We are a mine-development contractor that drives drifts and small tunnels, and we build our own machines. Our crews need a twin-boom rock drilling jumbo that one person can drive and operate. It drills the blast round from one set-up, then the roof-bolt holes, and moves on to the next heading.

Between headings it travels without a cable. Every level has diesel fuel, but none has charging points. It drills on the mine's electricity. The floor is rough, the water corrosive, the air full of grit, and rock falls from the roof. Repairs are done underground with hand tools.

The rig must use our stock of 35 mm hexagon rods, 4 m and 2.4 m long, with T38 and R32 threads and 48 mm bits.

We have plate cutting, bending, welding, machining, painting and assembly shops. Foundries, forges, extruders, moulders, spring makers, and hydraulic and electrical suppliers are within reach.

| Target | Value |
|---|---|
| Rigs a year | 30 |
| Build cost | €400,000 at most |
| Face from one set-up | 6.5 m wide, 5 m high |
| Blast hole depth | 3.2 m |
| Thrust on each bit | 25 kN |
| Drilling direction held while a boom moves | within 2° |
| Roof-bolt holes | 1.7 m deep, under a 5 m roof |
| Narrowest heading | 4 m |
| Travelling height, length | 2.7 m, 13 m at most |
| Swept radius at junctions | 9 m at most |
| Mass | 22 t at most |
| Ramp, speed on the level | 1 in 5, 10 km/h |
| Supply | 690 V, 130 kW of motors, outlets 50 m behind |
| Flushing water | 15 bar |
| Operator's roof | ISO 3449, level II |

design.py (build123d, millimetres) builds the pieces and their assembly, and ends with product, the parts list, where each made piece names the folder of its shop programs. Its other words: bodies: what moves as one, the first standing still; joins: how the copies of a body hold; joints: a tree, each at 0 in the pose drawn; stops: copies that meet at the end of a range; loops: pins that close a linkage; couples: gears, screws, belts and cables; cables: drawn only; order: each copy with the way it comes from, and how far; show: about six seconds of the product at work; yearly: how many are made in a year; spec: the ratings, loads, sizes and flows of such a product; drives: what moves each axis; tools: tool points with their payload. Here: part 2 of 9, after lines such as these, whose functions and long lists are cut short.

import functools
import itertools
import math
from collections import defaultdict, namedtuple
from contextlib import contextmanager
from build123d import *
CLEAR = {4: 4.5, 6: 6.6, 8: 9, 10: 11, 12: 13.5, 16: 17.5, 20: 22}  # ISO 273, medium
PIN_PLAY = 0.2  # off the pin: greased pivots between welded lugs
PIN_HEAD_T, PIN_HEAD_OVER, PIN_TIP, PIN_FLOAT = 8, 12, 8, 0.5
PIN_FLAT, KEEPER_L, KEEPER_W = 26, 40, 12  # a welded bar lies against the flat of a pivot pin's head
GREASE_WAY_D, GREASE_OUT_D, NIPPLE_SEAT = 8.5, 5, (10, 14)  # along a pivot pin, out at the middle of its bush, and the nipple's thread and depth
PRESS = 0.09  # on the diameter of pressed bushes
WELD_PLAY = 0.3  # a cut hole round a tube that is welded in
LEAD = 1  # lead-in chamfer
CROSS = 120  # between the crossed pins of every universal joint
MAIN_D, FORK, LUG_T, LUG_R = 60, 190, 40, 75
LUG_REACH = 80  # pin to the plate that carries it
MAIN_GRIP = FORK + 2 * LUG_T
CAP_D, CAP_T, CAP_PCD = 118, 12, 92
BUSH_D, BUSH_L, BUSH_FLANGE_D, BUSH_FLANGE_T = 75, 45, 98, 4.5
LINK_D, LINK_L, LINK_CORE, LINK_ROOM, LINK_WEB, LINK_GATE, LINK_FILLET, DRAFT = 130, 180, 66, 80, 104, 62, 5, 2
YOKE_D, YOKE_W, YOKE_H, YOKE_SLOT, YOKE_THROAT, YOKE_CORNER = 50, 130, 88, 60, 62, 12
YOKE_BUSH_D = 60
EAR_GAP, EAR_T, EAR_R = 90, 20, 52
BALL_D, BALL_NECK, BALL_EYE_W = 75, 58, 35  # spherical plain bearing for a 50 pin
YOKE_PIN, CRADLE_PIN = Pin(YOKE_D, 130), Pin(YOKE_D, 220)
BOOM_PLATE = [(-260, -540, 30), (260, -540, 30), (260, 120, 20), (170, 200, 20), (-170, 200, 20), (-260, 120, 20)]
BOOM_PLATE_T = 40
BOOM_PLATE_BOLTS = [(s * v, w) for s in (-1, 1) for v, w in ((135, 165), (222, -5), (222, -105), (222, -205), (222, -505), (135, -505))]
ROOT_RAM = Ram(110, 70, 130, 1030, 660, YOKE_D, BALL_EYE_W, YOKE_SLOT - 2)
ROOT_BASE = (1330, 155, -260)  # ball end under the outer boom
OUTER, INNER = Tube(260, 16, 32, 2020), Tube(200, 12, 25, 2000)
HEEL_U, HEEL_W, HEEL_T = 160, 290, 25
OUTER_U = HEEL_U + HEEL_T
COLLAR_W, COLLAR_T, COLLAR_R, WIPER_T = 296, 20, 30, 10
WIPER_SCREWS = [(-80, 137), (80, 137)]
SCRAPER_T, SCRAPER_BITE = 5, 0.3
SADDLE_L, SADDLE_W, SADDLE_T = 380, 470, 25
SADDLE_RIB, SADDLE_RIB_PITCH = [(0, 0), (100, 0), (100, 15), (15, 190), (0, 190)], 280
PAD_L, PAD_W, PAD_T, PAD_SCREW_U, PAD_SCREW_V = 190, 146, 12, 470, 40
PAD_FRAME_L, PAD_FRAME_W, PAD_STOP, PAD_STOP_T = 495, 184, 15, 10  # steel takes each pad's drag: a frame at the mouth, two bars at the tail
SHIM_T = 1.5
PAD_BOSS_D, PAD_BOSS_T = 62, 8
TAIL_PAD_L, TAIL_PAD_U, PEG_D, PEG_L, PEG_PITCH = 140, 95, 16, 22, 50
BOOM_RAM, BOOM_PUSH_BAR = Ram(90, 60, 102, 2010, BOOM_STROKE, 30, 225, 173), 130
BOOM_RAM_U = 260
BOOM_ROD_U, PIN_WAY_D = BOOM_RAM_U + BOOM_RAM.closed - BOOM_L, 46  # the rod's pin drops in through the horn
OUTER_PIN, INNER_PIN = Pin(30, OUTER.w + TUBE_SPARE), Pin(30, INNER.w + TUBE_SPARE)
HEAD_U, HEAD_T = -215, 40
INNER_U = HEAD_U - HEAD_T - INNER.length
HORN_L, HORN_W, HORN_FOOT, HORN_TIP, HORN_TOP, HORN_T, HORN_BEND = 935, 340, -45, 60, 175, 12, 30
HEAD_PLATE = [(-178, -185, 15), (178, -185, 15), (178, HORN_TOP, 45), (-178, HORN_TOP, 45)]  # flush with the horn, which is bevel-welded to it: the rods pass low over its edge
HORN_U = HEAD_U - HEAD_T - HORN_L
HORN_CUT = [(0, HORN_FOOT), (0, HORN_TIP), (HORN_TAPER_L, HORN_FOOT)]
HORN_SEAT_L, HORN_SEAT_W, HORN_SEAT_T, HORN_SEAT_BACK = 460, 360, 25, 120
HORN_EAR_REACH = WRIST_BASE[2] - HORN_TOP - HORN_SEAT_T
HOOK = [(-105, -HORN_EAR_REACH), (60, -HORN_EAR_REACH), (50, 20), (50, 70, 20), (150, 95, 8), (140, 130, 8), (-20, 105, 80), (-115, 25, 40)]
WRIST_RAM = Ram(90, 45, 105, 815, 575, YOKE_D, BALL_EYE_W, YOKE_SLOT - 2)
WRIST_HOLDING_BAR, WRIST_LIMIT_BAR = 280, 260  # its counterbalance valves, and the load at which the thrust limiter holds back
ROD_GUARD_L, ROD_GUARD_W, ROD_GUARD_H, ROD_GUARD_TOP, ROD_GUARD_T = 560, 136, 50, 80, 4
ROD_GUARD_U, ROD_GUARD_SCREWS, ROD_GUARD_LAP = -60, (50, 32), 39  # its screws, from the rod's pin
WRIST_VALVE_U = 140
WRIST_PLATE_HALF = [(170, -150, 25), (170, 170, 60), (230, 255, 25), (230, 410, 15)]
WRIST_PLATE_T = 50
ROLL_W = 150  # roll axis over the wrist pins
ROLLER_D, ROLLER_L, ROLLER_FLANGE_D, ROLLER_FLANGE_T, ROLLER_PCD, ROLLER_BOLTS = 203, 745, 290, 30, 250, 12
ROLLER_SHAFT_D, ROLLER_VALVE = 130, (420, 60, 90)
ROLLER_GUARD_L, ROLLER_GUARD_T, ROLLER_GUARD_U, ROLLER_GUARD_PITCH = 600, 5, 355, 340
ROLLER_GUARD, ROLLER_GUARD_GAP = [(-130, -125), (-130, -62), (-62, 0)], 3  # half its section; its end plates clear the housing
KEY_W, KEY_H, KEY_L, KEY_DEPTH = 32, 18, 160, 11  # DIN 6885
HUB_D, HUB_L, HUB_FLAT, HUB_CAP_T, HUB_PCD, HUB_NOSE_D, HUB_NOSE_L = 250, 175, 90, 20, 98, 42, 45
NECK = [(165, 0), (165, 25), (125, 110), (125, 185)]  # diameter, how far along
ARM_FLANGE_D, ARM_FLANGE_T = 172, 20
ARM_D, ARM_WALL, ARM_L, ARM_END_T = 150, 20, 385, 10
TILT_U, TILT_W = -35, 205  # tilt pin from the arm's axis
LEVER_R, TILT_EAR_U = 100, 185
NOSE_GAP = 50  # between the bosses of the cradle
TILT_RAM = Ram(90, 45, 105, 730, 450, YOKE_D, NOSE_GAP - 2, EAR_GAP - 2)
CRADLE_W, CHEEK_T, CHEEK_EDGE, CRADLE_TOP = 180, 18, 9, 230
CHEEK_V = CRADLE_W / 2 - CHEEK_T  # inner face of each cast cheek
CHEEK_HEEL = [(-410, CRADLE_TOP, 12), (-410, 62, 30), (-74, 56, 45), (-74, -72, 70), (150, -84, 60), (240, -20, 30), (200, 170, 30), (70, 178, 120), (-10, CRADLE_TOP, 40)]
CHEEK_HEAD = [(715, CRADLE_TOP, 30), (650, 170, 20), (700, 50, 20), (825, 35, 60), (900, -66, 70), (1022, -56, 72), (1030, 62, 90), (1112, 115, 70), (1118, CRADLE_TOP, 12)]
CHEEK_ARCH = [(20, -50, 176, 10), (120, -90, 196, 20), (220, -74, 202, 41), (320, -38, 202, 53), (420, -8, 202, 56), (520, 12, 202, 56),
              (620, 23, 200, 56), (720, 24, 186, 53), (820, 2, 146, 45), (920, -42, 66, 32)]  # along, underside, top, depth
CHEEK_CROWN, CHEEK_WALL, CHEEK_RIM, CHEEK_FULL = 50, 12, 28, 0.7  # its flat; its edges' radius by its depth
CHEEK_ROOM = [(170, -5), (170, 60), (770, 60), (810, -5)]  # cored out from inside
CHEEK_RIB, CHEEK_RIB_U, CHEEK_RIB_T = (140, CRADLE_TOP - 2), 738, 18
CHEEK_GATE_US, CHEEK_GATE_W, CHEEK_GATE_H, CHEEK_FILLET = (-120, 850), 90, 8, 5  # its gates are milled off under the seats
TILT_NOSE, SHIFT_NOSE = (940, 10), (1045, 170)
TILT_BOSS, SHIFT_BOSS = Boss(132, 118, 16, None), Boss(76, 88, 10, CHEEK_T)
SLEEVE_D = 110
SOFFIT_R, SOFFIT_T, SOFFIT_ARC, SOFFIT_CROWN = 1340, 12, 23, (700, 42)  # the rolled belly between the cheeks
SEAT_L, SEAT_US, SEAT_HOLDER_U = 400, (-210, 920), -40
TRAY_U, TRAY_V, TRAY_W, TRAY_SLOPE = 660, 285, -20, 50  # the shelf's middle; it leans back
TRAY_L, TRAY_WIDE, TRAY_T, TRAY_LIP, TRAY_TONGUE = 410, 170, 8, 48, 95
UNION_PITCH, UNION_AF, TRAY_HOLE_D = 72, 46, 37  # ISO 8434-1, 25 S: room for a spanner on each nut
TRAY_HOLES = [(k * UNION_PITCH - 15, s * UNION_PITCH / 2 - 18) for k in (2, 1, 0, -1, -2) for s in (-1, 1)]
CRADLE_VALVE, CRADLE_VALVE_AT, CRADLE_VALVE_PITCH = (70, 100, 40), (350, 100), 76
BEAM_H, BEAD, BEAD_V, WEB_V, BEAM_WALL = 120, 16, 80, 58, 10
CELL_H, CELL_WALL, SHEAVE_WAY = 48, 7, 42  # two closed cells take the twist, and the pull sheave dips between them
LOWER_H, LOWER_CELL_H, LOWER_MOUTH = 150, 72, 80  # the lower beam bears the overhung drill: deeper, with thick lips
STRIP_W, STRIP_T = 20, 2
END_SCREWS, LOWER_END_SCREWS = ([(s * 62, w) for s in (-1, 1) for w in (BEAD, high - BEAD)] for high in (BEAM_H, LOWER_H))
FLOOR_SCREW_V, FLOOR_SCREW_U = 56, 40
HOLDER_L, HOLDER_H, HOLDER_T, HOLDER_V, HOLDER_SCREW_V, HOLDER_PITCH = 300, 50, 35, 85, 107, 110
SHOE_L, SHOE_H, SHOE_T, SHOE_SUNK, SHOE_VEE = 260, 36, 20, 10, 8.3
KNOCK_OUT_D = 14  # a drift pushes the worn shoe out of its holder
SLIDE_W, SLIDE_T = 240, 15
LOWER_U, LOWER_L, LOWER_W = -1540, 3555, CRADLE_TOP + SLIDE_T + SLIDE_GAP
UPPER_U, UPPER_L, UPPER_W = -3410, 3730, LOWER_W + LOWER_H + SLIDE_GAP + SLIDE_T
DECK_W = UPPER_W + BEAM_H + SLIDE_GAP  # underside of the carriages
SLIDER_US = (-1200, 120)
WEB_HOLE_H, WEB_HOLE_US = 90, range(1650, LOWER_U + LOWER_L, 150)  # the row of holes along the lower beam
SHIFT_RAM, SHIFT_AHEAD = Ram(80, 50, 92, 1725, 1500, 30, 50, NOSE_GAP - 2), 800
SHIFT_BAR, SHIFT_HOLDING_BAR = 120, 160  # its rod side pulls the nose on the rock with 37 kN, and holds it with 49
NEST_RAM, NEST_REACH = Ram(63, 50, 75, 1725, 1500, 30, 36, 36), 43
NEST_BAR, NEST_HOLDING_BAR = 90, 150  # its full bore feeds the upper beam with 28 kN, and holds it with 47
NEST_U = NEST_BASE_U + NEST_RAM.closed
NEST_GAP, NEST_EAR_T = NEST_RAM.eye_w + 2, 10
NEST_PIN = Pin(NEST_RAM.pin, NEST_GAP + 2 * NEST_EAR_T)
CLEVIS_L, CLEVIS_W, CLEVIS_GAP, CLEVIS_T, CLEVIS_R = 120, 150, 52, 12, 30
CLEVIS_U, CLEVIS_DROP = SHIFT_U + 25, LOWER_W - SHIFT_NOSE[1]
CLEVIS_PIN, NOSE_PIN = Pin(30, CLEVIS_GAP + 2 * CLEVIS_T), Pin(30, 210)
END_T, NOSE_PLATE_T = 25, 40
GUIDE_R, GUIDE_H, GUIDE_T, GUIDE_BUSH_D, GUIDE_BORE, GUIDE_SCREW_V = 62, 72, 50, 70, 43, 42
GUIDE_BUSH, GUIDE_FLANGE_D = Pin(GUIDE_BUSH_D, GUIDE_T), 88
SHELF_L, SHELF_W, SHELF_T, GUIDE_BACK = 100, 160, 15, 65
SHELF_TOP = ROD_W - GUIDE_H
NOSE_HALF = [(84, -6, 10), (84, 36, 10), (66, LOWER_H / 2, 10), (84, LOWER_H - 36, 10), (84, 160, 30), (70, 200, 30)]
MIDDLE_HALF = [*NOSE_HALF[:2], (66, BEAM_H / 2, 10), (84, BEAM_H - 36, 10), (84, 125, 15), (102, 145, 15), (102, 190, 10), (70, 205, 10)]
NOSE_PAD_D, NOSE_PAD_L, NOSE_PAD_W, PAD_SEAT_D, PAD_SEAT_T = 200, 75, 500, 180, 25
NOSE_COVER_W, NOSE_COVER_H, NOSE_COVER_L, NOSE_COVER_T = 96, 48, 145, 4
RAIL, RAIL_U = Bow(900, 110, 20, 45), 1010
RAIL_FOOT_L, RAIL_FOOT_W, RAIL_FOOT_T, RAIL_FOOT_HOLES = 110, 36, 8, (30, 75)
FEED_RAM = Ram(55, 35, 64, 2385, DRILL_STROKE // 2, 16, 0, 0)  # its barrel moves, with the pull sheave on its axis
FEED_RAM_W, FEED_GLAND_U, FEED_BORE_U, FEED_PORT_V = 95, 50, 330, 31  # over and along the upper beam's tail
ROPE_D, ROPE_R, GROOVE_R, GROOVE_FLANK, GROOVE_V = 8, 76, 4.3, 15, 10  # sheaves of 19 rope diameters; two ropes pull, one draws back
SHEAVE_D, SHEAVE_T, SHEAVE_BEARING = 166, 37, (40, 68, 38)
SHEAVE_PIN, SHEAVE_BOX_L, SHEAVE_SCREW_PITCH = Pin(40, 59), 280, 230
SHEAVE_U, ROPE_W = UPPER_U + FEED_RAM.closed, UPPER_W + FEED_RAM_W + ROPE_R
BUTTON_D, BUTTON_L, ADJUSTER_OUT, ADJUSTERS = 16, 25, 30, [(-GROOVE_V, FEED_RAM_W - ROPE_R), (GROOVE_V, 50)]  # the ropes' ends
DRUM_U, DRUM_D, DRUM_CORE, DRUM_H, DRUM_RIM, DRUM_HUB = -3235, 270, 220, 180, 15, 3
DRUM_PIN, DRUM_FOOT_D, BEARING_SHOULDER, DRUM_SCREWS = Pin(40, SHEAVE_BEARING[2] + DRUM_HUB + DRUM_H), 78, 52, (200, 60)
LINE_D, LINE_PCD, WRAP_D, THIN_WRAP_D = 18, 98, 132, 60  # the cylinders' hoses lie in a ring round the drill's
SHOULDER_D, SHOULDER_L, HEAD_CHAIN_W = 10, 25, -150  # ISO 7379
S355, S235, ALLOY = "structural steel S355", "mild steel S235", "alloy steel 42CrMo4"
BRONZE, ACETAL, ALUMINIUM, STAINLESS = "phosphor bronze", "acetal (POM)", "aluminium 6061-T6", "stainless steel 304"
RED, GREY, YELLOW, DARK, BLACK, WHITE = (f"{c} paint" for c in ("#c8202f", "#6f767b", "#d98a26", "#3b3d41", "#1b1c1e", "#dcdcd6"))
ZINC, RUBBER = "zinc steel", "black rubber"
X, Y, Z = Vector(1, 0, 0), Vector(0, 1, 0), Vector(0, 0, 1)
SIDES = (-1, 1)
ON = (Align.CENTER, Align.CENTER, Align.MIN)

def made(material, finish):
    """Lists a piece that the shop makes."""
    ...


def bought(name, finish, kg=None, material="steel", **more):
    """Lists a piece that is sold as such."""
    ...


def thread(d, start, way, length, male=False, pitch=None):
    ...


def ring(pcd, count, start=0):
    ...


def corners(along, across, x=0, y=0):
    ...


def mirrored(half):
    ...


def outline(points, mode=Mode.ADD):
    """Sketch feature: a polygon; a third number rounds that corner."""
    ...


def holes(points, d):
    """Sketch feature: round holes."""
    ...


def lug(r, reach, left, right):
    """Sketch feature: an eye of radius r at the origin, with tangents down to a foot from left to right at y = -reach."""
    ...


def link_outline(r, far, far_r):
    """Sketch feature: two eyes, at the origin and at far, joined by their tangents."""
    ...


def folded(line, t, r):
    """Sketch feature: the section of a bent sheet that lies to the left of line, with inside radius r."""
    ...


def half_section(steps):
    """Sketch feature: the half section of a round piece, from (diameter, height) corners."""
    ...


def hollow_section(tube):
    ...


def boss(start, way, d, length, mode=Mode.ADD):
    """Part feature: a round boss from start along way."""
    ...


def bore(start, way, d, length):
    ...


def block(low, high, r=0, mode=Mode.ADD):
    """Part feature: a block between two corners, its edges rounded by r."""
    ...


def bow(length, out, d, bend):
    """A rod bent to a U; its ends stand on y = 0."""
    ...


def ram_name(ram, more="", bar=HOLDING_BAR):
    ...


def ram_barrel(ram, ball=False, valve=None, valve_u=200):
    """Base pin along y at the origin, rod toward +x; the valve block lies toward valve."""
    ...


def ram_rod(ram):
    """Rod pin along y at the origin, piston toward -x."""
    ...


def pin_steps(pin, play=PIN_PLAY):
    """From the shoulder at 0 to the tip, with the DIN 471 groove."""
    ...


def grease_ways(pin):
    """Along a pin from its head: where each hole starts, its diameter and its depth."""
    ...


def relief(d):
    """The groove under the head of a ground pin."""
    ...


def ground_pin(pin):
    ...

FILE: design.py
def pivot_pin(pin):
    """A headed pin with a flat toward +x, drilled for grease."""
    with BuildPart() as part:
        add(ground_pin(pin))
        split(bisect_by=Plane.YZ.offset(PIN_FLAT), keep=Keep.BOTTOM)
        for start, d, depth in grease_ways(pin):
            bore((0, 0, start), Z, d, depth)
        bore((0, -pin.d, pin.grip / 2), Y, GREASE_OUT_D, 2 * pin.d)
    return part.part


def ring_steps(outside, inside, length):
    """A plain bush with a lead-in at all four edges."""
    a, b = LEAD, 2 * LEAD
    return [(inside + b, 0), (outside - b, 0), (outside, a), (outside, length - a), (outside - b, length), (inside + b, length), (inside, length - a), (inside, a)]


# ================================================================ universal joints
LINK_NIPPLES = [(Vector(), Y), (X * CROSS, -Z)]  # grease goes into the room between the bushes


@made("cast steel", RED)
def make_cross_link():
    with BuildPart() as part:
        add(cross_link_body(0))
        split(bisect_by=Plane.YZ.offset(CROSS + LINK_GATE), keep=Keep.BOTTOM)  # where the gate is milled off
        for centre, way in (((0, 0, 0), Z), ((CROSS, 0, 0), Y)):
            bore(Vector(centre) - way * LINK_L, way, BUSH_D, 2 * LINK_L)
            add(Plane(centre, z_dir=way) * grease_room(), mode=Mode.SUBTRACT)
        for centre, way in LINK_NIPPLES:
            bore(centre, way, 10, LINK_D)
    return part.part


def grease_room():
    with BuildPart() as room:
        Cylinder(LINK_ROOM / 2, LINK_L - 2 * BUSH_L)
        fillet(room.edges().filter_by(GeomType.CIRCLE), 2.4)
    return room.part


def cross_link_body(stock):
    """Two crossed barrels and their web, drafted from the parting at z = 0, with stock on the four end faces."""
    half, slope = LINK_L / 2 + stock, math.tan(math.radians(DRAFT))
    top = LINK_D - 2 * half * slope
    crown = half + bool(stock) * LINK_D / 2 * slope
    with BuildPart() as body:
        with BuildSketch(Plane.XZ):
            half_section([(0, -half), (top, -half), (LINK_D, 0), (top, half), (0, half)])
        revolve(axis=Axis.Z)
        boss((CROSS, -crown, 0), Y, LINK_D, 2 * crown)
        if stock:
            with BuildSketch(Plane.YZ):
                outline(mirrored([(crown - LINK_L * slope, -LINK_L), (crown, 0), (crown - LINK_L * slope, LINK_L)]))
            extrude(amount=CROSS + LINK_D, both=True, mode=Mode.INTERSECT)
        with BuildSketch(Plane.YZ):
            outline(mirrored([(LINK_WEB / 2 * (1 - slope), -LINK_WEB / 2, 15), (LINK_WEB / 2, 0), (LINK_WEB / 2 * (1 - slope), LINK_WEB / 2, 15)]))
        extrude(amount=CROSS)
        on_web = body.edges().filter_by(lambda e: 20 < e.center().X < CROSS - 20 and max(abs(e.center().Y), abs(e.center().Z)) < LINK_WEB / 2 + 1)
        fillet(on_web - on_web.filter_by(Axis.X), LINK_FILLET)
    return body.part


@bought("cone grease nipple, taper thread M10", ZINC, threads=[thread(10, (0, 0, 0), -Z, 8, True)])
def make_grease_nipple():
    with BuildPart() as nipple:
        with BuildSketch(Plane.XZ):
            half_section([(0, -8), (10, -8), (10, 0), (12, 0), (12, 4), (5, 6), (5, 8), (6.5, 10), (4, 12), (0, 12)])
        revolve(axis=Axis.Z)
    return nipple.part


@made(BRONZE, "bronze")
def make_main_bush():
    with BuildPart() as bush:
        with BuildSketch(Plane.XZ):
            seat = BUSH_D + PRESS
            half_section([(MAIN_D + 2 * LEAD, -BUSH_FLANGE_T), (BUSH_FLANGE_D, -BUSH_FLANGE_T), (BUSH_FLANGE_D, 0), (seat, 0), (seat, BUSH_L - LEAD),
                          (seat - 2 * LEAD, BUSH_L), (MAIN_D + 2 * LEAD, BUSH_L), (MAIN_D, BUSH_L - LEAD), (MAIN_D, LEAD - BUSH_FLANGE_T)])
        revolve(axis=Axis.Z)
    return bush.part


@made(ALLOY, RED)
def make_main_pin():
    with BuildPart() as part:
        with BuildSketch(Plane.XZ):
            d = MAIN_D - PIN_PLAY
            half_section([(0, -CAP_T), (CAP_D - 4 * LEAD, -CAP_T), (CAP_D, 2 * LEAD - CAP_T), (CAP_D, 0), (d, 0), (d, MAIN_GRIP - 2 * LEAD), (d - 4 * LEAD, MAIN_GRIP), (0, MAIN_GRIP)])
        revolve(axis=Axis.Z)
        add(relief(MAIN_D), mode=Mode.SUBTRACT)
        for x, y in ring(CAP_PCD, 3, 90):
            bore((x, y, 0), -Z, CLEAR[10], CAP_T)
    return part.part


def main_eye(x=0, y=0):
    """Sketch feature: the bore of a main pin and the tapped holes for its flange."""
    holes([(x, y)], MAIN_D)
    holes([(x + a, y + b) for a, b in ring(CAP_PCD, 3, 90)], 10)


@made(S355, RED)
def make_main_lug():
    with BuildPart() as part:
        with BuildSketch():
            lug(LUG_R - 8, LUG_REACH, -LUG_R, LUG_R)
            main_eye()
        extrude(amount=LUG_T)
    return part.part


def yoke_plan():
    with BuildSketch() as plan:
        Circle(YOKE_W / 2)
        Rectangle(CROSS + YOKE_H / 2 + 0.5, YOKE_W, align=(Align.MIN, Align.CENTER))
        with Locations((CROSS - YOKE_THROAT, 0)):
            RectangleRounded(2 * CROSS, YOKE_SLOT, YOKE_CORNER, align=(Align.MIN, Align.CENTER), mode=Mode.SUBTRACT)
    return plan.sketch


@made(S355, RED)
def make_cylinder_yoke():
    with BuildPart() as yoke:
        with BuildSketch():
            add(yoke_plan())
            holes([(0, 0)], YOKE_BUSH_D)
        extrude(amount=YOKE_H / 2, both=True)
        with BuildSketch(Plane.XZ):
            with Locations((CROSS, 0)):
                Rectangle(2 * YOKE_H, 2 * YOKE_H, align=(Align.MIN, Align.CENTER))
            holes([(CROSS, 0)], YOKE_H)
        extrude(amount=YOKE_W, both=True, mode=Mode.SUBTRACT)
        bore((CROSS, -YOKE_W, 0), Y, YOKE_D, 2 * YOKE_W)
    return yoke.part


@made(BRONZE, "bronze")
def make_yoke_bush():
    with BuildPart() as bush:
        with BuildSketch(Plane.XZ):
            half_section(ring_steps(YOKE_BUSH_D + PRESS, YOKE_D, YOKE_H))
        revolve(axis=Axis.Z)
    return bush.part


@made(S355, RED)
def make_yoke_ear():
    with BuildPart() as ear:
        with BuildSketch():
            lug(EAR_R, LUG_REACH, -EAR_R - 3, EAR_R + 3)
            holes([(0, 0)], YOKE_D)
        extrude(amount=EAR_T)
    return ear.part


@made(ALLOY, ZINC)
def make_yoke_pin():
    return pivot_pin(YOKE_PIN)


@made(S355, RED)
def make_pin_keeper():
    with BuildPart() as keeper:
        with BuildSketch():
            RectangleRounded(KEEPER_W, KEEPER_L, 2, align=(Align.MIN, Align.CENTER))
        extrude(amount=PIN_HEAD_T)
    return keeper.part


# ================================================================ boom


@made(S355, RED)
def make_boom_plate():
    with BuildPart() as plate:
        with BuildSketch():
            outline(BOOM_PLATE)
            holes(BOOM_PLATE_BOLTS, CLEAR[20])
        extrude(amount=BOOM_PLATE_T)
    return plate.part


def ball_ring():
    with BuildPart() as ball:
        Sphere(BALL_D / 2 - 0.05, rotation=(90, 0, 0))
        boss((0, 0.5 - EAR_GAP / 2, 0), Y, BALL_NECK, EAR_GAP - 1)
        bore((0, -EAR_GAP, 0), Y, YOKE_D, 2 * EAR_GAP)
    return ball.part


@bought(ram_name(ROOT_RAM, ", load signal port, spherical base eye"), BLACK)
def make_root_cylinder_barrel():
    return ram_barrel(ROOT_RAM, ball=True, valve=Y)


@bought(ram_name(ROOT_RAM, ", load signal port, spherical base eye"), "chrome")
def make_root_cylinder_rod():
    return ram_rod(ROOT_RAM)


@bought(ram_name(ROOT_RAM, ", load signal port, spherical base eye"), "steel")
def make_root_cylinder_ball():
    return ball_ring()


@made(S355, RED)
def make_outer_boom_tube():
    with BuildPart() as tube:
        with BuildSketch():
            hollow_section(OUTER)
        extrude(amount=OUTER.length)
        bore((-OUTER.w, 0, BOOM_RAM_U - OUTER_U), X, BOOM_RAM.pin, 2 * OUTER.w)
        for way in (X, Y):
            for s in SIDES:
                bore(Z.cross(way) * s * PAD_SCREW_V + Z * (OUTER.length - PAD_SCREW_U) - way * OUTER.w, way, CLEAR[12], 2 * OUTER.w)
    return tube.part


@made(S355, RED)
def make_heel_plate():
    with BuildPart() as plate:
        with BuildSketch():
            RectangleRounded(HEEL_W, HEEL_W - 14, OUTER.r)
            holes([(0, -70)], 60)  # way for the telescope's hoses
        extrude(amount=HEEL_T)
    return plate.part


@made(S355, RED)
def make_heel_cheek():
    with BuildPart() as cheek:
        with BuildSketch():
            lug(LUG_R, HEEL_U, -OUTER.w / 2 + 10, OUTER.w / 2 - 10)
            main_eye()
        extrude(amount=LUG_T)
    return cheek.part


@made(S355, RED)
def make_mouth_collar():
    with BuildPart() as collar:
        with BuildSketch():
            RectangleRounded(COLLAR_W, COLLAR_W, COLLAR_R)
            RectangleRounded(OUTER.w - 2 * OUTER.wall + 1, OUTER.w - 2 * OUTER.wall + 1, OUTER.r - OUTER.wall, mode=Mode.SUBTRACT)
            holes([(x, s * y) for x, y in WIPER_SCREWS for s in SIDES], 8)
        extrude(amount=COLLAR_T)
    return collar.part


def mouth_half(gap, t):
    """Half a frame round the inner boom, gap off its faces."""
    with BuildPart() as half:
        with BuildSketch():
            RectangleRounded(COLLAR_W + 8, COLLAR_W + 8, COLLAR_R)
            RectangleRounded(INNER.w + 2 * gap, INNER.w + 2 * gap, INNER.r + gap, mode=Mode.SUBTRACT)
            with Locations((0, max(0, gap / 3))):
                Rectangle(2 * COLLAR_W, COLLAR_W, align=(Align.CENTER, Align.MAX), mode=Mode.SUBTRACT)
            holes(WIPER_SCREWS, CLEAR[8])
        extrude(amount=t)
    return half.part


@made(S235, ZINC)
def make_wiper_half():
    return mouth_half(SCRAPER_T, WIPER_T)


@made("rubber", RUBBER)
def make_wiper_lip():
    return mouth_half(-SCRAPER_BITE, SCRAPER_T)


@made(S355, RED)
def make_saddle_plate():
    with BuildPart() as plate:
        with BuildSketch():
            RectangleRounded(SADDLE_L, SADDLE_W, 20)
        extrude(amount=SADDLE_T)
    return plate.part


@made(S355, RED)
def make_saddle_rib():
    with BuildPart() as rib:
        with BuildSketch():
            outline(SADDLE_RIB)
        extrude(amount=EAR_T)
    return rib.part


@made(S355, RED)
def make_saddle_ear():
    with BuildPart() as ear:
        with BuildSketch():
            lug(EAR_R + 5, -ROOT_BASE[2] - OUTER.w / 2 - SADDLE_T, 20 - SADDLE_L / 2, EAR_R + 6)
            holes([(0, 0)], YOKE_D)
        extrude(amount=EAR_T)
    return ear.part


@made(S355, RED)
def make_pad_boss():
    with BuildPart() as part:
        with BuildSketch():
            Circle(PAD_BOSS_D / 2)
            holes([(0, 0)], CLEAR[12])
        extrude(amount=PAD_BOSS_T)
    return part.part


@made(ACETAL, "white plastic")
def make_mouth_pad():
    with BuildPart() as pad:
        with BuildSketch():
            RectangleRounded(PAD_L, PAD_W, 10)
        extrude(amount=PAD_T)
    return pad.part


@made(S355, ZINC)
def make_pad_frame():
    with BuildPart() as frame:
        with BuildSketch():
            RectangleRounded(PAD_FRAME_L, PAD_FRAME_W, 10, align=(Align.MAX, Align.CENTER))
            with Locations((-PAD_STOP - PAD_L / 2, 0)):
                RectangleRounded(PAD_L + PIN_PLAY, PAD_W + PIN_PLAY, 10, mode=Mode.SUBTRACT)
            holes([(-PAD_SCREW_U, s * PAD_SCREW_V) for s in SIDES], 12)
        extrude(amount=PAD_STOP_T)
    return frame.part


@made(S355, "blackened steel")
def make_pad_stop():
    with BuildPart() as stop:
        with BuildSketch():
            Rectangle(PAD_STOP, PAD_W)
        extrude(amount=PAD_STOP_T)
    return stop.part


@made(STAINLESS, "stainless steel")
def make_pad_shim():
    with BuildPart() as shim:
        with BuildSketch():
            RectangleRounded(PAD_L, PAD_W, 10)
        extrude(amount=SHIM_T)
    return shim.part


@made(ACETAL, "white plastic")
def make_tail_pad():
    with BuildPart() as pad:
        with BuildSketch():
            RectangleRounded(TAIL_PAD_L, PAD_W, 10)
            holes([(s * PEG_PITCH / 2, 0) for s in SIDES], PEG_D)
        extrude(amount=PAD_T)
    return pad.part


@made(STAINLESS, "stainless steel")
def make_tail_shim():
    with BuildPart() as shim:
        with BuildSketch():
            RectangleRounded(TAIL_PAD_L, PAD_W, 10)
            holes([(s * PEG_PITCH / 2, 0) for s in SIDES], CLEAR[PEG_D])
        extrude(amount=SHIM_T)
    return shim.part


@bought(f"ISO2338 {PEG_D}x{PEG_L}", "steel")
def make_pad_peg():
    with BuildPart() as peg:
        with BuildSketch():
            Circle(PEG_D / 2)
        extrude(amount=PEG_L)
    return peg.part


@made(S355, "blackened steel")
def make_inner_boom_tube():
    with BuildPart() as tube:
        with BuildSketch():
            hollow_section(INNER)
        extrude(amount=INNER.length)
        bore((0, -INNER.w, BOOM_ROD_U - INNER_U), Y, BOOM_RAM.pin, 2 * INNER.w)
        for way in (X, Y):
            for s in SIDES:
                bore(Z * (TAIL_PAD_U + s * PEG_PITCH / 2) - way * INNER.w, way, PEG_D, 2 * INNER.w)
    return tube.part


@bought(ram_name(BOOM_RAM, f", supply to the full bore relieved at {BOOM_PUSH_BAR} bar"), BLACK)
def make_telescope_cylinder_barrel():
    return ram_barrel(BOOM_RAM)


@bought(ram_name(BOOM_RAM, f", supply to the full bore relieved at {BOOM_PUSH_BAR} bar"), "chrome")
def make_telescope_cylinder_rod():
    return ram_rod(BOOM_RAM)


@made(ALLOY, ZINC)
def make_outer_tube_pin():
    return ground_pin(OUTER_PIN)


@made(ALLOY, ZINC)
def make_inner_tube_pin():
    return ground_pin(INNER_PIN)


@made(S355, RED)
def make_head_plate():
    with BuildPart() as plate:
        with BuildSketch():
            outline(HEAD_PLATE)
        extrude(amount=HEAD_T)
        for s in SIDES:
            bore((s * HEAD_PLATE[1][0], HEAD_CHAIN_W, HEAD_T / 2), X * -s, 8, 22)
    return plate.part


@made(S355, RED)
def make_head_cheek():
    with BuildPart() as cheek:
        with BuildSketch():
            lug(LUG_R + 5, -HEAD_U, -175, 110)
            main_eye()
        extrude(amount=LUG_T)
    return cheek.part


@made(S355, RED)
def make_horn():
    with BuildPart() as horn:
        with BuildSketch(Plane.YZ):
            folded(mirrored([(HORN_W / 2, HORN_FOOT), (HORN_W / 2, HORN_TOP)]), HORN_T, HORN_BEND)
        extrude(amount=HORN_L)
        with BuildSketch(Plane.XZ):
            outline(HORN_CUT)
        extrude(amount=HORN_W, both=True, mode=Mode.SUBTRACT)
        bore((BOOM_ROD_U - HORN_U, 0, 0), Z, PIN_WAY_D, HORN_TOP)
    return horn.part


@made(S355, RED)
def make_horn_seat():
    flat = HORN_W / 2 - HORN_T - HORN_BEND
    with BuildPart() as seat:
        with BuildSketch():
            outline([(-HORN_SEAT_BACK, -HORN_SEAT_W / 2, 15), (HORN_SEAT_BACK, -HORN_SEAT_W / 2, 40), (HORN_SEAT_L - HORN_SEAT_BACK, -flat, 30),
                     (HORN_SEAT_L - HORN_SEAT_BACK, flat, 30), (HORN_SEAT_BACK, HORN_SEAT_W / 2, 40), (-HORN_SEAT_BACK, HORN_SEAT_W / 2, 15)])
        extrude(amount=HORN_SEAT_T)
    return seat.part


@made(S355, RED)
def make_horn_hook():
    with BuildPart() as hook:
        with BuildSketch():
            outline(HOOK)
            holes([(0, 0)], YOKE_D)
        extrude(amount=EAR_T)
    return hook.part


@made(S355, RED)
def make_horn_ear():
    with BuildPart() as ear:
        with BuildSketch():
            lug(EAR_R, HORN_EAR_REACH, 15 - HORN_SEAT_BACK, EAR_R + 5)
            holes([(0, 0)], YOKE_D)
        extrude(amount=EAR_T)
    return ear.part


@bought(ram_name(WRIST_RAM, ", load signal port, spherical base eye", WRIST_HOLDING_BAR), BLACK)
def make_wrist_cylinder_barrel():
    return ram_barrel(WRIST_RAM, ball=True, valve=Z, valve_u=WRIST_VALVE_U)


@bought(ram_name(WRIST_RAM, ", load signal port, spherical base eye", WRIST_HOLDING_BAR), "chrome", threads=[thread(8, (u, v, ROD_GUARD_TOP), -Z, 20) for u, v in corners(*ROD_GUARD_SCREWS, ROD_GUARD_U)])
def make_wrist_cylinder_rod():
    with BuildPart() as rod:
        add(ram_rod(WRIST_RAM))
        block((ROD_GUARD_U - 35, -27, 0), (ROD_GUARD_U + 35, 27, ROD_GUARD_TOP))  # seat of the guard
        for u, v in corners(*ROD_GUARD_SCREWS, ROD_GUARD_U):
            bore((u, v, ROD_GUARD_TOP), -Z, 8, 20)
    return rod.part


@bought(ram_name(WRIST_RAM, ", load signal port, spherical base eye", WRIST_HOLDING_BAR), "steel")
def make_wrist_cylinder_ball():
    return ball_ring()


@made(S235, BLACK)
def make_rod_guard():
    with BuildPart() as guard:
        with BuildSketch(Plane.YZ):
            folded(mirrored([(-ROD_GUARD_W / 2, -ROD_GUARD_H), (-ROD_GUARD_W / 2, 0)]), ROD_GUARD_T, 2 * ROD_GUARD_T)
        extrude(amount=-ROD_GUARD_L)
        for u, v in corners(*ROD_GUARD_SCREWS, -ROD_GUARD_LAP):
            bore((u, v, 0), Z, CLEAR[8], ROD_GUARD_T)
    return guard.part


# ================================================================ wrist and arm


@made(S355, RED)
def make_wrist_plate():
    with BuildPart() as plate:
        with BuildSketch():
            outline(mirrored(WRIST_PLATE_HALF))
        extrude(amount=WRIST_PLATE_T)
        for x, y in ring(ROLLER_PCD, ROLLER_BOLTS, 180 / ROLLER_BOLTS):
            bore((x, y + ROLL_W, WRIST_PLATE_T), -Z, 16, 32)
    return plate.part


ROLLER = "helical hydraulic rotary actuator, 360 deg, 10.2 kN m at 207 bar, with bearings, load signal port and counterbalance valves set to 350 bar"
ROLLER_TOP = ROLLER_D / 2 + 45  # face of its valve block


@bought(ROLLER, BLACK, 80, threads=[thread(10, (ROLLER_TOP, 0, ROLLER_GUARD_U + s * ROLLER_GUARD_PITCH / 2), -X, 22) for s in SIDES])
def make_roll_actuator_housing():
    with BuildPart() as housing:
        with BuildSketch(Plane.XZ):
            half_section([(0, 0), (ROLLER_FLANGE_D, 0), (ROLLER_FLANGE_D, ROLLER_FLANGE_T), (ROLLER_D, ROLLER_FLANGE_T), (ROLLER_D, ROLLER_L - 80), (ROLLER_D + 16, ROLLER_L - 70),
                          (ROLLER_D + 16, ROLLER_L), (150.1, ROLLER_L), (150.1, ROLLER_L - 60), (175.1, ROLLER_L - 60), (175.1, 40), (0, 40)])
        revolve(axis=Axis.Z)
        block((ROLLER_D / 2 - 8, -ROLLER_VALVE[1] / 2, ROLLER_GUARD_U - ROLLER_VALVE[0] / 2), (ROLLER_TOP, ROLLER_VALVE[1] / 2, ROLLER_GUARD_U + ROLLER_VALVE[0] / 2))
        for s in SIDES:
            bore((ROLLER_TOP, 0, ROLLER_GUARD_U + s * ROLLER_GUARD_PITCH / 2), -X, 10, 22)
        for x, y in ring(ROLLER_PCD, ROLLER_BOLTS, 180 / ROLLER_BOLTS):
            bore((x, y, 0), Z, CLEAR[16], ROLLER_FLANGE_T)
    return housing.part


SHAFT_END = ROLLER_L + 2 + HUB_L


@bought(ROLLER, "steel", 108, threads=[thread(16, (x, y, SHAFT_END), -Z, 35) for x, y in ring(HUB_PCD, 6)])
def make_roll_actuator_shaft():
    with BuildPart() as shaft:
        with BuildSketch(Plane.XZ):
            half_section([(0, 40.1), (175, 40.1), (175, ROLLER_L - 60.1), (150, ROLLER_L - 60.1), (150, SHAFT_END - HUB_L), (ROLLER_SHAFT_D - 0.06, SHAFT_END - HUB_L),
                          (ROLLER_SHAFT_D - 0.06, SHAFT_END - LEAD), (ROLLER_SHAFT_D - 2 * LEAD, SHAFT_END), (0, SHAFT_END)])
        revolve(axis=Axis.Z)
        block((0.03 - KEY_W / 2, ROLLER_SHAFT_D / 2 - KEY_DEPTH, SHAFT_END - KEY_L - 8), (KEY_W / 2 - 0.03, ROLLER_SHAFT_D / 2 - KEY_DEPTH + KEY_H, SHAFT_END - 8))  # its key
        for x, y in ring(HUB_PCD, 6):
            bore((x, y, SHAFT_END), -Z, 16, 35)
    return shaft.part


@made(S235, RED)
def make_actuator_guard():
    with BuildPart() as guard:
        with BuildSketch(Plane.YZ):
            folded(mirrored(ROLLER_GUARD), ROLLER_GUARD_T, 2 * ROLLER_GUARD_T)
        extrude(amount=ROLLER_GUARD_L / 2, both=True)
        for s in SIDES:
            bore((s * ROLLER_GUARD_PITCH / 2, 0, 0), Z, CLEAR[10], ROLLER_GUARD_T)
    return guard.part


@made(S235, RED)
def make_guard_end():
    with BuildPart() as end:
        with BuildSketch():
            outline(mirrored(ROLLER_GUARD))
            folded(mirrored(ROLLER_GUARD), ROLLER_GUARD_T, 2 * ROLLER_GUARD_T)
            holes([(0, -ROLLER_TOP)], ROLLER_D + 2 * ROLLER_GUARD_GAP)
        extrude(amount=ROLLER_GUARD_T)
    return end.part


KEYWAY_TOP = ROLLER_SHAFT_D / 2 - KEY_DEPTH + KEY_H + 0.4


@made(S355, RED)
def make_arm_hub():
    with BuildPart() as hub:
        with BuildSketch(Plane.XZ):
            half_section(ring_steps(HUB_D, ROLLER_SHAFT_D, HUB_L))
        revolve(axis=Axis.Z)
        block((HUB_FLAT, -HUB_D, 0), (HUB_D, HUB_D, HUB_L), mode=Mode.SUBTRACT)  # seat of the neck
        block((-KEY_W / 2, 0, 0), (KEY_W / 2, KEYWAY_TOP, HUB_L), mode=Mode.SUBTRACT)
    return hub.part


@made(S355, RED)
def make_hub_cap():
    with BuildPart() as cap:
        with BuildSketch():
            Circle(HUB_D / 2)
            holes(ring(HUB_PCD, 6), CLEAR[16])
        extrude(amount=HUB_CAP_T)
    return cap.part


@made(S355, RED)
def make_hub_nose():
    with BuildPart() as nose:
        with BuildSketch(Plane.XZ):
            half_section([(0, 0), (HUB_NOSE_D, 0), (HUB_NOSE_D, HUB_NOSE_L - 5), (HUB_NOSE_D - 10, HUB_NOSE_L), (0, HUB_NOSE_L)])
        revolve(axis=Axis.Z)
        bore((0, 0, HUB_NOSE_L), -Z, 8, 22)  # for the screw of the hose chain
    return nose.part


@made(S355, RED)
def make_arm_neck():
    with BuildPart() as neck:
        with BuildSketch(Plane.XZ):
            half_section([(0, 0), *NECK, (0, NECK[-1][1])])
        revolve(axis=Axis.Z)
    return neck.part


@made(S355, RED)
def make_arm_flange():
    with BuildPart() as flange:
        with BuildSketch():
            Circle(ARM_FLANGE_D / 2)
        extrude(amount=ARM_FLANGE_T)
    return flange.part

@made(S355, RED)
def make_arm_tube():
    with BuildPart() as tube:
        with BuildSketch():
            Circle(ARM_D / 2)
            Circle(ARM_D / 2 - ARM_WALL, mode=Mode.SUBTRACT)
        extrude(amount=ARM_L)
    return tube.part


@made(S355, RED)
def make_arm_end():
    with BuildPart() as end:
        with BuildSketch():
            Circle(ARM_D / 2 - 8)
            holes([(0, 0)], 11)  # vent
        extrude(amount=ARM_END_T)
    return end.part


@made(S355, RED)
def make_arm_lever():
    with BuildPart() as lever:
        with BuildSketch():
            link_outline(LEVER_R, (TILT_U, TILT_W), LUG_R - 8)
            holes([(0, 0)], ARM_D + WELD_PLAY)
            main_eye(TILT_U, TILT_W)
        extrude(amount=LUG_T)
    return lever.part


@made(S355, RED)
def make_arm_ear():
    with BuildPart() as ear:
        with BuildSketch():
            link_outline(LEVER_R, (TILT_EAR_U, 0), EAR_R)
            holes([(0, 0)], ARM_D + WELD_PLAY)
            holes([(TILT_EAR_U, 0)], YOKE_D)
        extrude(amount=EAR_T)
    return ear.part


@bought(ram_name(TILT_RAM), BLACK)
def make_tilt_cylinder_barrel():
    return ram_barrel(TILT_RAM, valve=-Z)


@bought(ram_name(TILT_RAM), "chrome")
def make_tilt_cylinder_rod():
    return ram_rod(TILT_RAM)


# ================================================================ cradle


def holder_holes(u=0):
    return [(u + k * HOLDER_PITCH, s * HOLDER_SCREW_V) for s in SIDES for k in (-1, 0, 1)]


def floor_holes(u=0):
    return [(u + k * FLOOR_SCREW_U, s * FLOOR_SCREW_V) for s in SIDES for k in (-1, 0, 1)]


def cheek_arch(wall=0, rim=0, below=0):
    """The swelling body of a cheek, or with wall and rim the room inside it. below: the print of its core."""
    with BuildPart() as arch:
        for u, low, high, deep in CHEEK_ARCH[1:-1] if wall else CHEEK_ARCH:
            low, high, deep = low + rim, high - wall, min(deep, CHEEK_CROWN) - wall if wall else deep
            lean = deep * math.tan(math.radians(2 * DRAFT))
            with BuildSketch(Plane.YZ.offset(u)):
                outline([(low, 0), *[(low + lean, -below), (high - lean, -below)] * bool(below), (high, 0), (high - lean, deep, CHEEK_FULL * deep), (low + lean, deep, CHEEK_FULL * deep)])
        loft()
        if wall:
            with BuildSketch(Plane.XZ):
                outline(CHEEK_ROOM)
            extrude(amount=CRADLE_TOP, both=True, mode=Mode.INTERSECT)
        else:
            split(bisect_by=Plane.XY.offset(CHEEK_CROWN), keep=Keep.BOTTOM)
    return arch.part


CHEEK_BOSSES = [(TILT_NOSE, TILT_BOSS, CRADLE_PIN), (SHIFT_NOSE, SHIFT_BOSS, NOSE_PIN)]


def cheek_casting(stock=0, cored=True):
    """A cheek as cast: x forward, y up, z outward from its inner face. stock lies on the faces of the bosses."""
    slope = math.tan(math.radians(DRAFT))
    with BuildPart() as cheek:
        for web in (CHEEK_HEEL, CHEEK_HEAD):
            with BuildSketch():
                outline(web)
            extrude(amount=CHEEK_T, taper=DRAFT)
        fillet(cheek.edges().group_by(Axis.Z)[-1], CHEEK_EDGE)
        add(cheek_arch())
        with BuildPart() as rib:
            with BuildSketch():
                with Locations((CHEEK_RIB_U, sum(CHEEK_RIB) / 2)):
                    SlotOverall(CHEEK_RIB[1] - CHEEK_RIB[0], CHEEK_RIB_T, rotation=90)
            extrude(amount=CHEEK_CROWN - 4, taper=DRAFT)
            fillet(rib.edges().group_by(Axis.Z)[-1], CHEEK_RIB_T / 3)
        for (u, w), size, pin in CHEEK_BOSSES:
            inside, outside = NOSE_GAP / 2 - CHEEK_V - stock, pin.grip / 2 - CHEEK_V + stock
            for d, root, high in ((size.outer_d, size.root, outside), (size.inner_d, 0, inside)):
                face = high - math.copysign(stock, high)
                skirt = d / 2 + CHEEK_FILLET
                foot = [(0, 0), (d / 2, 0)] if root is None else [(0, CHEEK_T / 2), (skirt, CHEEK_T / 2), (skirt, root), (d / 2 - root * slope, root, CHEEK_FILLET)]
                with BuildSketch(Plane((u, w, 0), X, -Y)):
                    outline([*foot, (d / 2 - abs(face) * slope, face, size.edge), (0, face)])
                    if stock:
                        flat = d / 2 - abs(face) * slope - size.edge
                        outline([(0, face), (flat, face), (flat - stock, high), (0, high)])
                revolve(axis=Axis((u, w, 0), Z))
        if cored:
            add(cheek_arch(CHEEK_WALL, CHEEK_RIM), mode=Mode.SUBTRACT)
    return cheek.part


CHEEK_SCREWS = [(CRADLE_VALVE_AT[0], CRADLE_VALVE_AT[1] + s * CRADLE_VALVE_PITCH / 2) for s in SIDES]


@made("cast steel", RED)
def make_left_cradle_cheek():  # G20Mn5, a weldable grade
    with BuildPart() as cheek:
        add(cheek_casting())
        with BuildSketch(), Locations(*[(u, CRADLE_TOP) for u in CHEEK_GATE_US]):
            Rectangle(CHEEK_GATE_W, CHEEK_GATE_H)
        extrude(amount=CHEEK_GATE_H, taper=2 * DRAFT)
        for u in CHEEK_GATE_US:
            block((u - CHEEK_GATE_W, CRADLE_TOP, -CHEEK_T), (u + CHEEK_GATE_W, CRADLE_TOP + CHEEK_T, CHEEK_T), mode=Mode.SUBTRACT)
        for centre, d in (((0, 0), SLEEVE_D + WELD_PLAY), *((centre, pin.d) for centre, _, pin in CHEEK_BOSSES), *((centre, 8) for centre in CHEEK_SCREWS)):
            bore((*centre, -CHEEK_V), Z, d, CRADLE_W)
    return cheek.part


@made("cast steel", RED)
def make_right_cradle_cheek():
    with BuildPart() as cheek:
        mirror(make_left_cradle_cheek(), Plane.XY)
    return cheek.part


SLEEVE_NIPPLE = LINK_L / 2


@made(S355, RED)
def make_pivot_sleeve():
    with BuildPart() as sleeve:
        with BuildSketch(Plane.XZ):
            half_section(ring_steps(SLEEVE_D, BUSH_D, LINK_L))
        revolve(axis=Axis.Z)
        bore((0, 0, SLEEVE_NIPPLE), -X, 10, SLEEVE_D)
    return sleeve.part


@made(S355, RED)
def make_cradle_belly():
    with BuildPart() as belly:
        with BuildSketch(Plane.XZ):
            with Locations((SOFFIT_R, 0)):
                Rectangle(SOFFIT_T, 2 * CHEEK_V, align=(Align.MAX, Align.MIN))
        revolve(axis=Axis.Z, revolution_arc=SOFFIT_ARC)
    return belly.part


@made(S355, RED)
def make_cradle_seat():
    with BuildPart() as seat:
        with BuildSketch():
            RectangleRounded(SEAT_L, SLIDE_W + 10, 10)
            holes(holder_holes(SEAT_HOLDER_U), CLEAR[12])
        extrude(amount=SLIDE_T)
    return seat.part


@made(S355, RED)
def make_right_hose_tray():
    """A shelf with a lip outside, and a tongue to the cradle at its upper end. x runs down the slope, and its top is z = 0."""
    root = CHEEK_V + CHEEK_CROWN - TRAY_V
    with BuildPart() as tray:
        with BuildSketch(Plane.YZ):
            folded([(TRAY_WIDE / 2, -TRAY_LIP), (TRAY_WIDE / 2, 0), (root, 0)], TRAY_T, 2.5 * TRAY_T)
        extrude(amount=TRAY_L / 2, both=True)
        with BuildSketch():
            neck = TRAY_TONGUE - TRAY_L / 2
            outline([(neck, root), (neck + 40, -TRAY_WIDE / 2 - 5, 40), (TRAY_L / 2, -TRAY_WIDE / 2 - 5), (TRAY_L / 2, root)])
            with Locations(*TRAY_HOLES):
                Circle(TRAY_HOLE_D / 2)
        extrude(amount=-TRAY_T, mode=Mode.SUBTRACT)
    return tray.part


@made(S355, RED)
def make_left_hose_tray():
    with BuildPart() as tray:
        mirror(make_right_hose_tray(), Plane.XZ)
    return tray.part


def weld_union(hole, length, flats=None):
    with BuildPart() as union:
        with BuildSketch():
            RegularPolygon((flats or hole + 4) / 2, 6, major_radius=False, rotation=30)
        extrude(amount=length / 3)
        boss((0, 0, -14), Z, hole - WELD_PLAY, length + 14)
        bore((0, 0, -14), Z, hole - 4, length + 14)
    return union.part


@bought("weld-in bulkhead union 25 S, unplated, with hose ferrule", "steel")
def make_drill_union():
    return weld_union(TRAY_HOLE_D, 90, UNION_AF)


@bought("double counterbalance valve block, 40 L/min, 350 bar", ZINC)
def make_cradle_valve():
    with BuildPart() as valve:
        with BuildSketch():
            RectangleRounded(*CRADLE_VALVE[:2], 4)
            holes([(0, s * CRADLE_VALVE_PITCH / 2) for s in SIDES], CLEAR[8])
        extrude(amount=CRADLE_VALVE[2])
    return valve.part


@made(ALLOY, ZINC)
def make_cradle_pin():
    return pivot_pin(CRADLE_PIN)


@made(ALLOY, ZINC)
def make_nose_pin():
    return ground_pin(NOSE_PIN)


@made(S355, ZINC)
def make_slide_holder():
    with BuildPart() as holder:
        Box(HOLDER_L, HOLDER_H, HOLDER_T, align=(Align.CENTER, Align.CENTER, Align.MAX))
        with BuildSketch():
            SlotOverall(SHOE_L, SHOE_H)
        extrude(amount=-SHOE_SUNK, mode=Mode.SUBTRACT)
        for k in (-1, 0, 1):
            bore((k * HOLDER_PITCH, -HOLDER_H / 2, HOLDER_V - HOLDER_SCREW_V), Y, 12, HOLDER_H)
        for k in SIDES:
            bore((k * HOLDER_PITCH / 2, 0, 0), -Z, KNOCK_OUT_D, HOLDER_T)
    return holder.part


@made(ACETAL, "white plastic")
def make_slide_shoe():
    with BuildPart() as shoe:
        with BuildSketch():
            SlotOverall(SHOE_L + PRESS, SHOE_H + PRESS)
        extrude(amount=SHOE_T)
        with BuildSketch(Plane.YZ):
            outline([(0, SHOE_T - SHOE_VEE), (SHOE_VEE, SHOE_T), (-SHOE_VEE, SHOE_T)])
        extrude(amount=SHOE_L, both=True, mode=Mode.SUBTRACT)
    return shoe.part


@bought(ram_name(SHIFT_RAM, bar=SHIFT_HOLDING_BAR), BLACK)
def make_extension_cylinder_barrel():
    return ram_barrel(SHIFT_RAM)


@bought(ram_name(SHIFT_RAM, bar=SHIFT_HOLDING_BAR), "chrome")
def make_extension_cylinder_rod():
    return ram_rod(SHIFT_RAM)


# ================================================================ feed


def beam_flank(high):
    """One side of a beam, with a V bead at each corner."""
    root = BEAD_V - BEAD
    return [(root, 0), (BEAD_V, BEAD), (root, 2 * BEAD), (WEB_V, 2 * BEAD + 3), (WEB_V, high - 2 * BEAD - 3), (root, high - 2 * BEAD), (BEAD_V, high - BEAD), (root, high)]


def upper_section():
    inside = WEB_V - BEAM_WALL
    return mirrored([*beam_flank(BEAM_H), (inside, BEAM_H), (inside, CELL_H), (SHEAVE_WAY / 2, CELL_H), (SHEAVE_WAY / 2, CELL_WALL)])


def lower_section():
    inside, lip = WEB_V - BEAM_WALL, LOWER_H - 2 * BEAD
    return mirrored([*beam_flank(LOWER_H), (LOWER_MOUTH / 2, LOWER_H), (LOWER_MOUTH / 2, lip), (inside, lip - BEAM_WALL), (inside, LOWER_CELL_H)])


def beam_cells(near, high):
    far = WEB_V - BEAM_WALL
    return [[(s * near, CELL_WALL), (s * far, CELL_WALL), (s * far, high - CELL_WALL), (s * near, high - CELL_WALL)] for s in SIDES]


UPPER_CELLS, LOWER_CELLS = beam_cells(SHEAVE_WAY / 2 + CELL_WALL, CELL_H), beam_cells(CELL_WALL / 2, LOWER_CELL_H)


def feed_beam(section, cells, end_screws, length, stations):
    """Along x from its tail, tapped at both ends, and from below at each station."""
    with BuildPart() as beam:
        with BuildSketch(Plane.YZ):
            outline(section)
            for cell in cells:
                outline(cell, Mode.SUBTRACT)
        extrude(amount=length)
        for v, w in end_screws:
            bore((0, v, w), X, 12, 32)
            bore((length, v, w), -X, 12, 32)
        for u, v in (p for station in stations for p in floor_holes(station)):
            bore((u, v, 0), Z, 10, 26)
    return beam.part


RAIL_FEET = [(RAIL_U - RAIL.length / 2, -1), (RAIL_U, 1), (RAIL_U + RAIL.length / 2, 1)]  # place, and the way that each points
RAIL_SCREWS = [u + way * hole for u, way in RAIL_FEET for hole in RAIL_FOOT_HOLES]
NEST_PORTS = [NEST_U - 150, NEST_U - 100]


@made(ALUMINIUM, "aluminium")
def make_lower_beam():
    with BuildPart() as beam:
        add(feed_beam(lower_section(), LOWER_CELLS, LOWER_END_SCREWS, LOWER_L, [CLEVIS_U - LOWER_U]))
        for u in (*RAIL_SCREWS, *WEB_HOLE_US):
            bore((u - LOWER_U, -BEAD_V, WEB_HOLE_H), Y, 8, 2 * BEAD_V)
        for u in NEST_PORTS:
            bore((u - LOWER_U, -BEAD_V, WEB_HOLE_H), Y, LINE_D + 4, 2 * BEAD_V)
    return beam.part


@made(ALUMINIUM, "aluminium")
def make_upper_beam():
    return feed_beam(upper_section(), UPPER_CELLS, END_SCREWS, UPPER_L, [u - UPPER_U for u in SLIDER_US])


def guide_strip(length):
    with BuildPart() as strip:
        with BuildSketch():
            outline([(0, 0), (STRIP_W, 0), (STRIP_W, STRIP_T), (STRIP_T, STRIP_T), (STRIP_T, STRIP_W), (0, STRIP_W)])
        extrude(amount=length)
    return strip.part


@made(STAINLESS, "stainless steel")
def make_lower_strip():
    return guide_strip(LOWER_L)


@made(STAINLESS, "stainless steel")
def make_upper_strip():
    return guide_strip(UPPER_L)


@made(S355, RED)
def make_clevis_foot():
    with BuildPart() as foot:
        with BuildSketch():
            RectangleRounded(CLEVIS_L, CLEVIS_W, 8)
            holes(floor_holes(), CLEAR[10])
        extrude(amount=SLIDE_T)
    return foot.part


def clevis_ear(reach, t=CLEVIS_T, pin=CLEVIS_PIN):
    with BuildPart() as ear:
        with BuildSketch():
            lug(CLEVIS_R, reach, -CLEVIS_R - 1, CLEVIS_R + 1)
            holes([(0, 0)], pin.d)
        extrude(amount=t)
    return ear.part


@made(S355, RED)
def make_clevis_ear():
    return clevis_ear(CLEVIS_DROP - SLIDE_T)


@made(S355, ZINC)
def make_nesting_ear():
    return clevis_ear(NEST_REACH, NEST_EAR_T)


@made(ALLOY, ZINC)
def make_clevis_pin():
    return ground_pin(CLEVIS_PIN)


@made(ALLOY, ZINC)
def make_nesting_pin():
    return ground_pin(NEST_PIN)


@bought(ram_name(NEST_RAM, ", both ports at the gland", NEST_HOLDING_BAR), BLACK)
def make_nesting_cylinder_barrel():
    return ram_barrel(NEST_RAM)


@bought(ram_name(NEST_RAM, ", both ports at the gland", NEST_HOLDING_BAR), "chrome")
def make_nesting_cylinder_rod():
    return ram_rod(NEST_RAM)


@made(S355, ZINC)
def make_nose_plate():
    with BuildPart() as plate:
        with BuildSketch():
            outline(mirrored([*NOSE_HALF, (NOSE_HALF[-1][0], SHELF_TOP - SHELF_T - LOWER_W)]))
            holes(LOWER_END_SCREWS, CLEAR[12])
        extrude(amount=NOSE_PLATE_T)
    return plate.part


@made(S355, ZINC)
def make_middle_plate():
    with BuildPart() as plate:
        with BuildSketch():
            outline(mirrored([*MIDDLE_HALF, (MIDDLE_HALF[-1][0], SHELF_TOP - SHELF_T - UPPER_W)]))
            holes(END_SCREWS, CLEAR[12])
            holes([(-ROPE_R, ROPE_W - UPPER_W)], 20)
        extrude(amount=END_T)
    return plate.part


@made(S355, ZINC)
def make_lower_tail_plate():
    with BuildPart() as plate:
        with BuildSketch():
            outline(mirrored([(BEAD_V - 2, 0, 6), (BEAD_V - 2, LOWER_H + 4, 6)]))
            holes(LOWER_END_SCREWS, CLEAR[12])
        extrude(amount=END_T)
    return plate.part


@made(S355, ZINC)
def make_upper_tail_plate():
    with BuildPart() as plate:
        with BuildSketch():
            outline(mirrored([(BEAD_V + 2, -10, 8), (BEAD_V + 2, BEAM_H + 7, 8)]))
            holes(END_SCREWS, CLEAR[12])
            holes([(0, FEED_RAM_W)], CLEAR[16])
            holes([(s * FEED_PORT_V, FEED_RAM_W) for s in SIDES], LINE_D + 4)
            holes(ADJUSTERS, 20)
        extrude(amount=END_T)
    return plate.part


@made(S355, ZINC)
def make_guide_shelf():
    with BuildPart() as shelf:
        with BuildSketch():
            RectangleRounded(SHELF_L, SHELF_W, 8, align=(Align.MAX, Align.CENTER))
            holes([(-GUIDE_BACK, s * GUIDE_SCREW_V) for s in SIDES], CLEAR[12])
        extrude(amount=SHELF_T)
    return shelf.part


@made(S355, ZINC)
def make_rod_guide():
    with BuildPart() as guide:
        with BuildSketch():
            lug(GUIDE_R, GUIDE_H, -GUIDE_R, GUIDE_R)
            holes([(0, 0)], GUIDE_BUSH_D)
        extrude(amount=GUIDE_T)
        for s in SIDES:
            bore((s * GUIDE_SCREW_V, -GUIDE_H, GUIDE_T / 2), Y, 12, 26)
    return guide.part


@made(ACETAL, "grey plastic")
def make_guide_bush():
    with BuildPart() as bush:
        with BuildSketch(Plane.XZ):
            half_section([(GUIDE_BORE + 2 * LEAD, -PIN_HEAD_T), (GUIDE_FLANGE_D, -PIN_HEAD_T), (GUIDE_FLANGE_D, 0), *pin_steps(GUIDE_BUSH)[:-1],
                          (GUIDE_BORE + 2 * LEAD, GUIDE_T + PIN_TIP), (GUIDE_BORE, GUIDE_T + PIN_TIP - LEAD), (GUIDE_BORE, LEAD - PIN_HEAD_T)])
        revolve(axis=Axis.Z)
    return bush.part


@made(S355, ZINC)
def make_pad_seat():
    with BuildPart() as seat:
        with BuildSketch():
            Circle(PAD_SEAT_D / 2)
            holes([(0, 0)], 20)
        extrude(amount=PAD_SEAT_T)
    return seat.part


@bought("rubber buffer 200 x 75 with M20 stud", "#33363a rubber", 3.6, "rubber NR", threads=[thread(20, (0, 0, 0), -Z, 22, True)])
def make_nose_pad():
    with BuildPart() as pad:
        with BuildSketch(Plane.XZ):
            outline([(0, -22), (10, -22), (10, 0), (NOSE_PAD_D / 2, 0), (NOSE_PAD_D / 2, NOSE_PAD_L, 10), (0, NOSE_PAD_L)])
        revolve(axis=Axis.Z)
    return pad.part


@made(S235, ZINC)
def make_nose_cover():
    with BuildPart() as cover:
        with BuildSketch(Plane.YZ):
            folded(mirrored([(NOSE_COVER_W / 2, 0), (NOSE_COVER_W / 2, NOSE_COVER_H)]), NOSE_COVER_T, 1.5 * NOSE_COVER_T)
        extrude(amount=NOSE_COVER_L)
    return cover.part


@made(S235, DARK)
def make_hose_rail():
    return bow(*RAIL)


@made(S235, DARK)
def make_rail_stay():
    with BuildPart() as stay:
        Cylinder(RAIL.d / 2, RAIL.out - RAIL.d / 2, align=ON)
    return stay.part


@made(S235, DARK)
def make_rail_foot():
    with BuildPart() as foot:
        with BuildSketch():
            with Locations(((RAIL_FOOT_L - RAIL_FOOT_W) / 2, 0)):
                RectangleRounded(RAIL_FOOT_L, RAIL_FOOT_W, 8)
            holes([(u, 0) for u in RAIL_FOOT_HOLES], CLEAR[8])
        extrude(amount=RAIL_FOOT_T)
    return foot.part


@made(S355, ZINC)
def make_slider_plate():
    with BuildPart() as plate:
        with BuildSketch():
            RectangleRounded(HOLDER_L, SLIDE_W + 10, 10)
            holes(holder_holes(), CLEAR[12])
            holes(floor_holes(), CLEAR[10])
        extrude(amount=SLIDE_T)
    return plate.part


FEED_RAM_NAME = ram_name(FEED_RAM, ", hollow rod, with two saddles and a sheave fork")
DRUM_POSTS = corners(*DRUM_SCREWS, DRUM_U - UPPER_U)
SHEAVE_POSTS = [(FEED_RAM.closed + s * SHEAVE_SCREW_PITCH / 2, 0) for s in SIDES]
POST_TOP = DECK_W - UPPER_W - FEED_RAM_W


@bought(FEED_RAM_NAME, BLACK, threads=[thread(12, (u, v, POST_TOP), -Z, 26) for u, v in DRUM_POSTS + SHEAVE_POSTS])
def make_feed_cylinder_barrel():
    pin, r, gap = FEED_RAM.closed, FEED_RAM.tube / 2, SHEAVE_BEARING[2] + PIN_FLOAT
    with BuildPart() as barrel:
        boss((FEED_GLAND_U, 0, 0), X, FEED_RAM.tube, pin - SHEAVE_BOX_L / 2 - FEED_GLAND_U)
        for u, v in DRUM_POSTS[1::2]:
            block((u - 18, -v - 13, 0), (u + 18, v + 13, POST_TOP))
        block((pin - SHEAVE_BOX_L / 2, -SHEAVE_PIN.grip / 2, -r - 2), (pin + SHEAVE_BOX_L / 2, SHEAVE_PIN.grip / 2, POST_TOP))
        block((pin - SHEAVE_D / 2 - 3, -gap / 2, -POST_TOP), (pin + SHEAVE_D / 2 + 3, gap / 2, POST_TOP), mode=Mode.SUBTRACT)  # its nose keeps the ropes in their grooves
        bore((pin, -r, 0), Y, SHEAVE_PIN.d, 2 * r)
        for u, v in DRUM_POSTS + SHEAVE_POSTS:
            bore((u, v, POST_TOP), -Z, 12, 26)
        bore((FEED_BORE_U, 0, 0), X, FEED_RAM.bore, FEED_RAM.stroke + 40)
        bore((0, 0, 0), X, FEED_RAM.rod + 0.1, FEED_BORE_U)
        stem = FEED_BORE_U + FEED_RAM.stroke + 70  # a dry tube from here on, with a drain
        bore((stem, 0, 0), X, FEED_RAM.bore, pin - SHEAVE_BOX_L / 2 - stem - 10)
        bore((stem + 20, 0, 0), -Z, 6, r)
    return barrel.part


@bought(FEED_RAM_NAME, "chrome", 9, threads=[thread(16, (0, 0, 0), X, 32)])
def make_feed_cylinder_rod():
    with BuildPart() as rod:
        boss((0, 0, 0), X, FEED_RAM.rod, FEED_BORE_U + FEED_RAM.stroke)
        boss((FEED_BORE_U + FEED_RAM.stroke, 0, 0), X, FEED_RAM.bore - 0.1, 40)
        block((0, -FEED_PORT_V - 14, -22), (36, FEED_PORT_V + 14, 22))  # ports
        bore((0, 0, 0), X, 16, 32)
    return rod.part
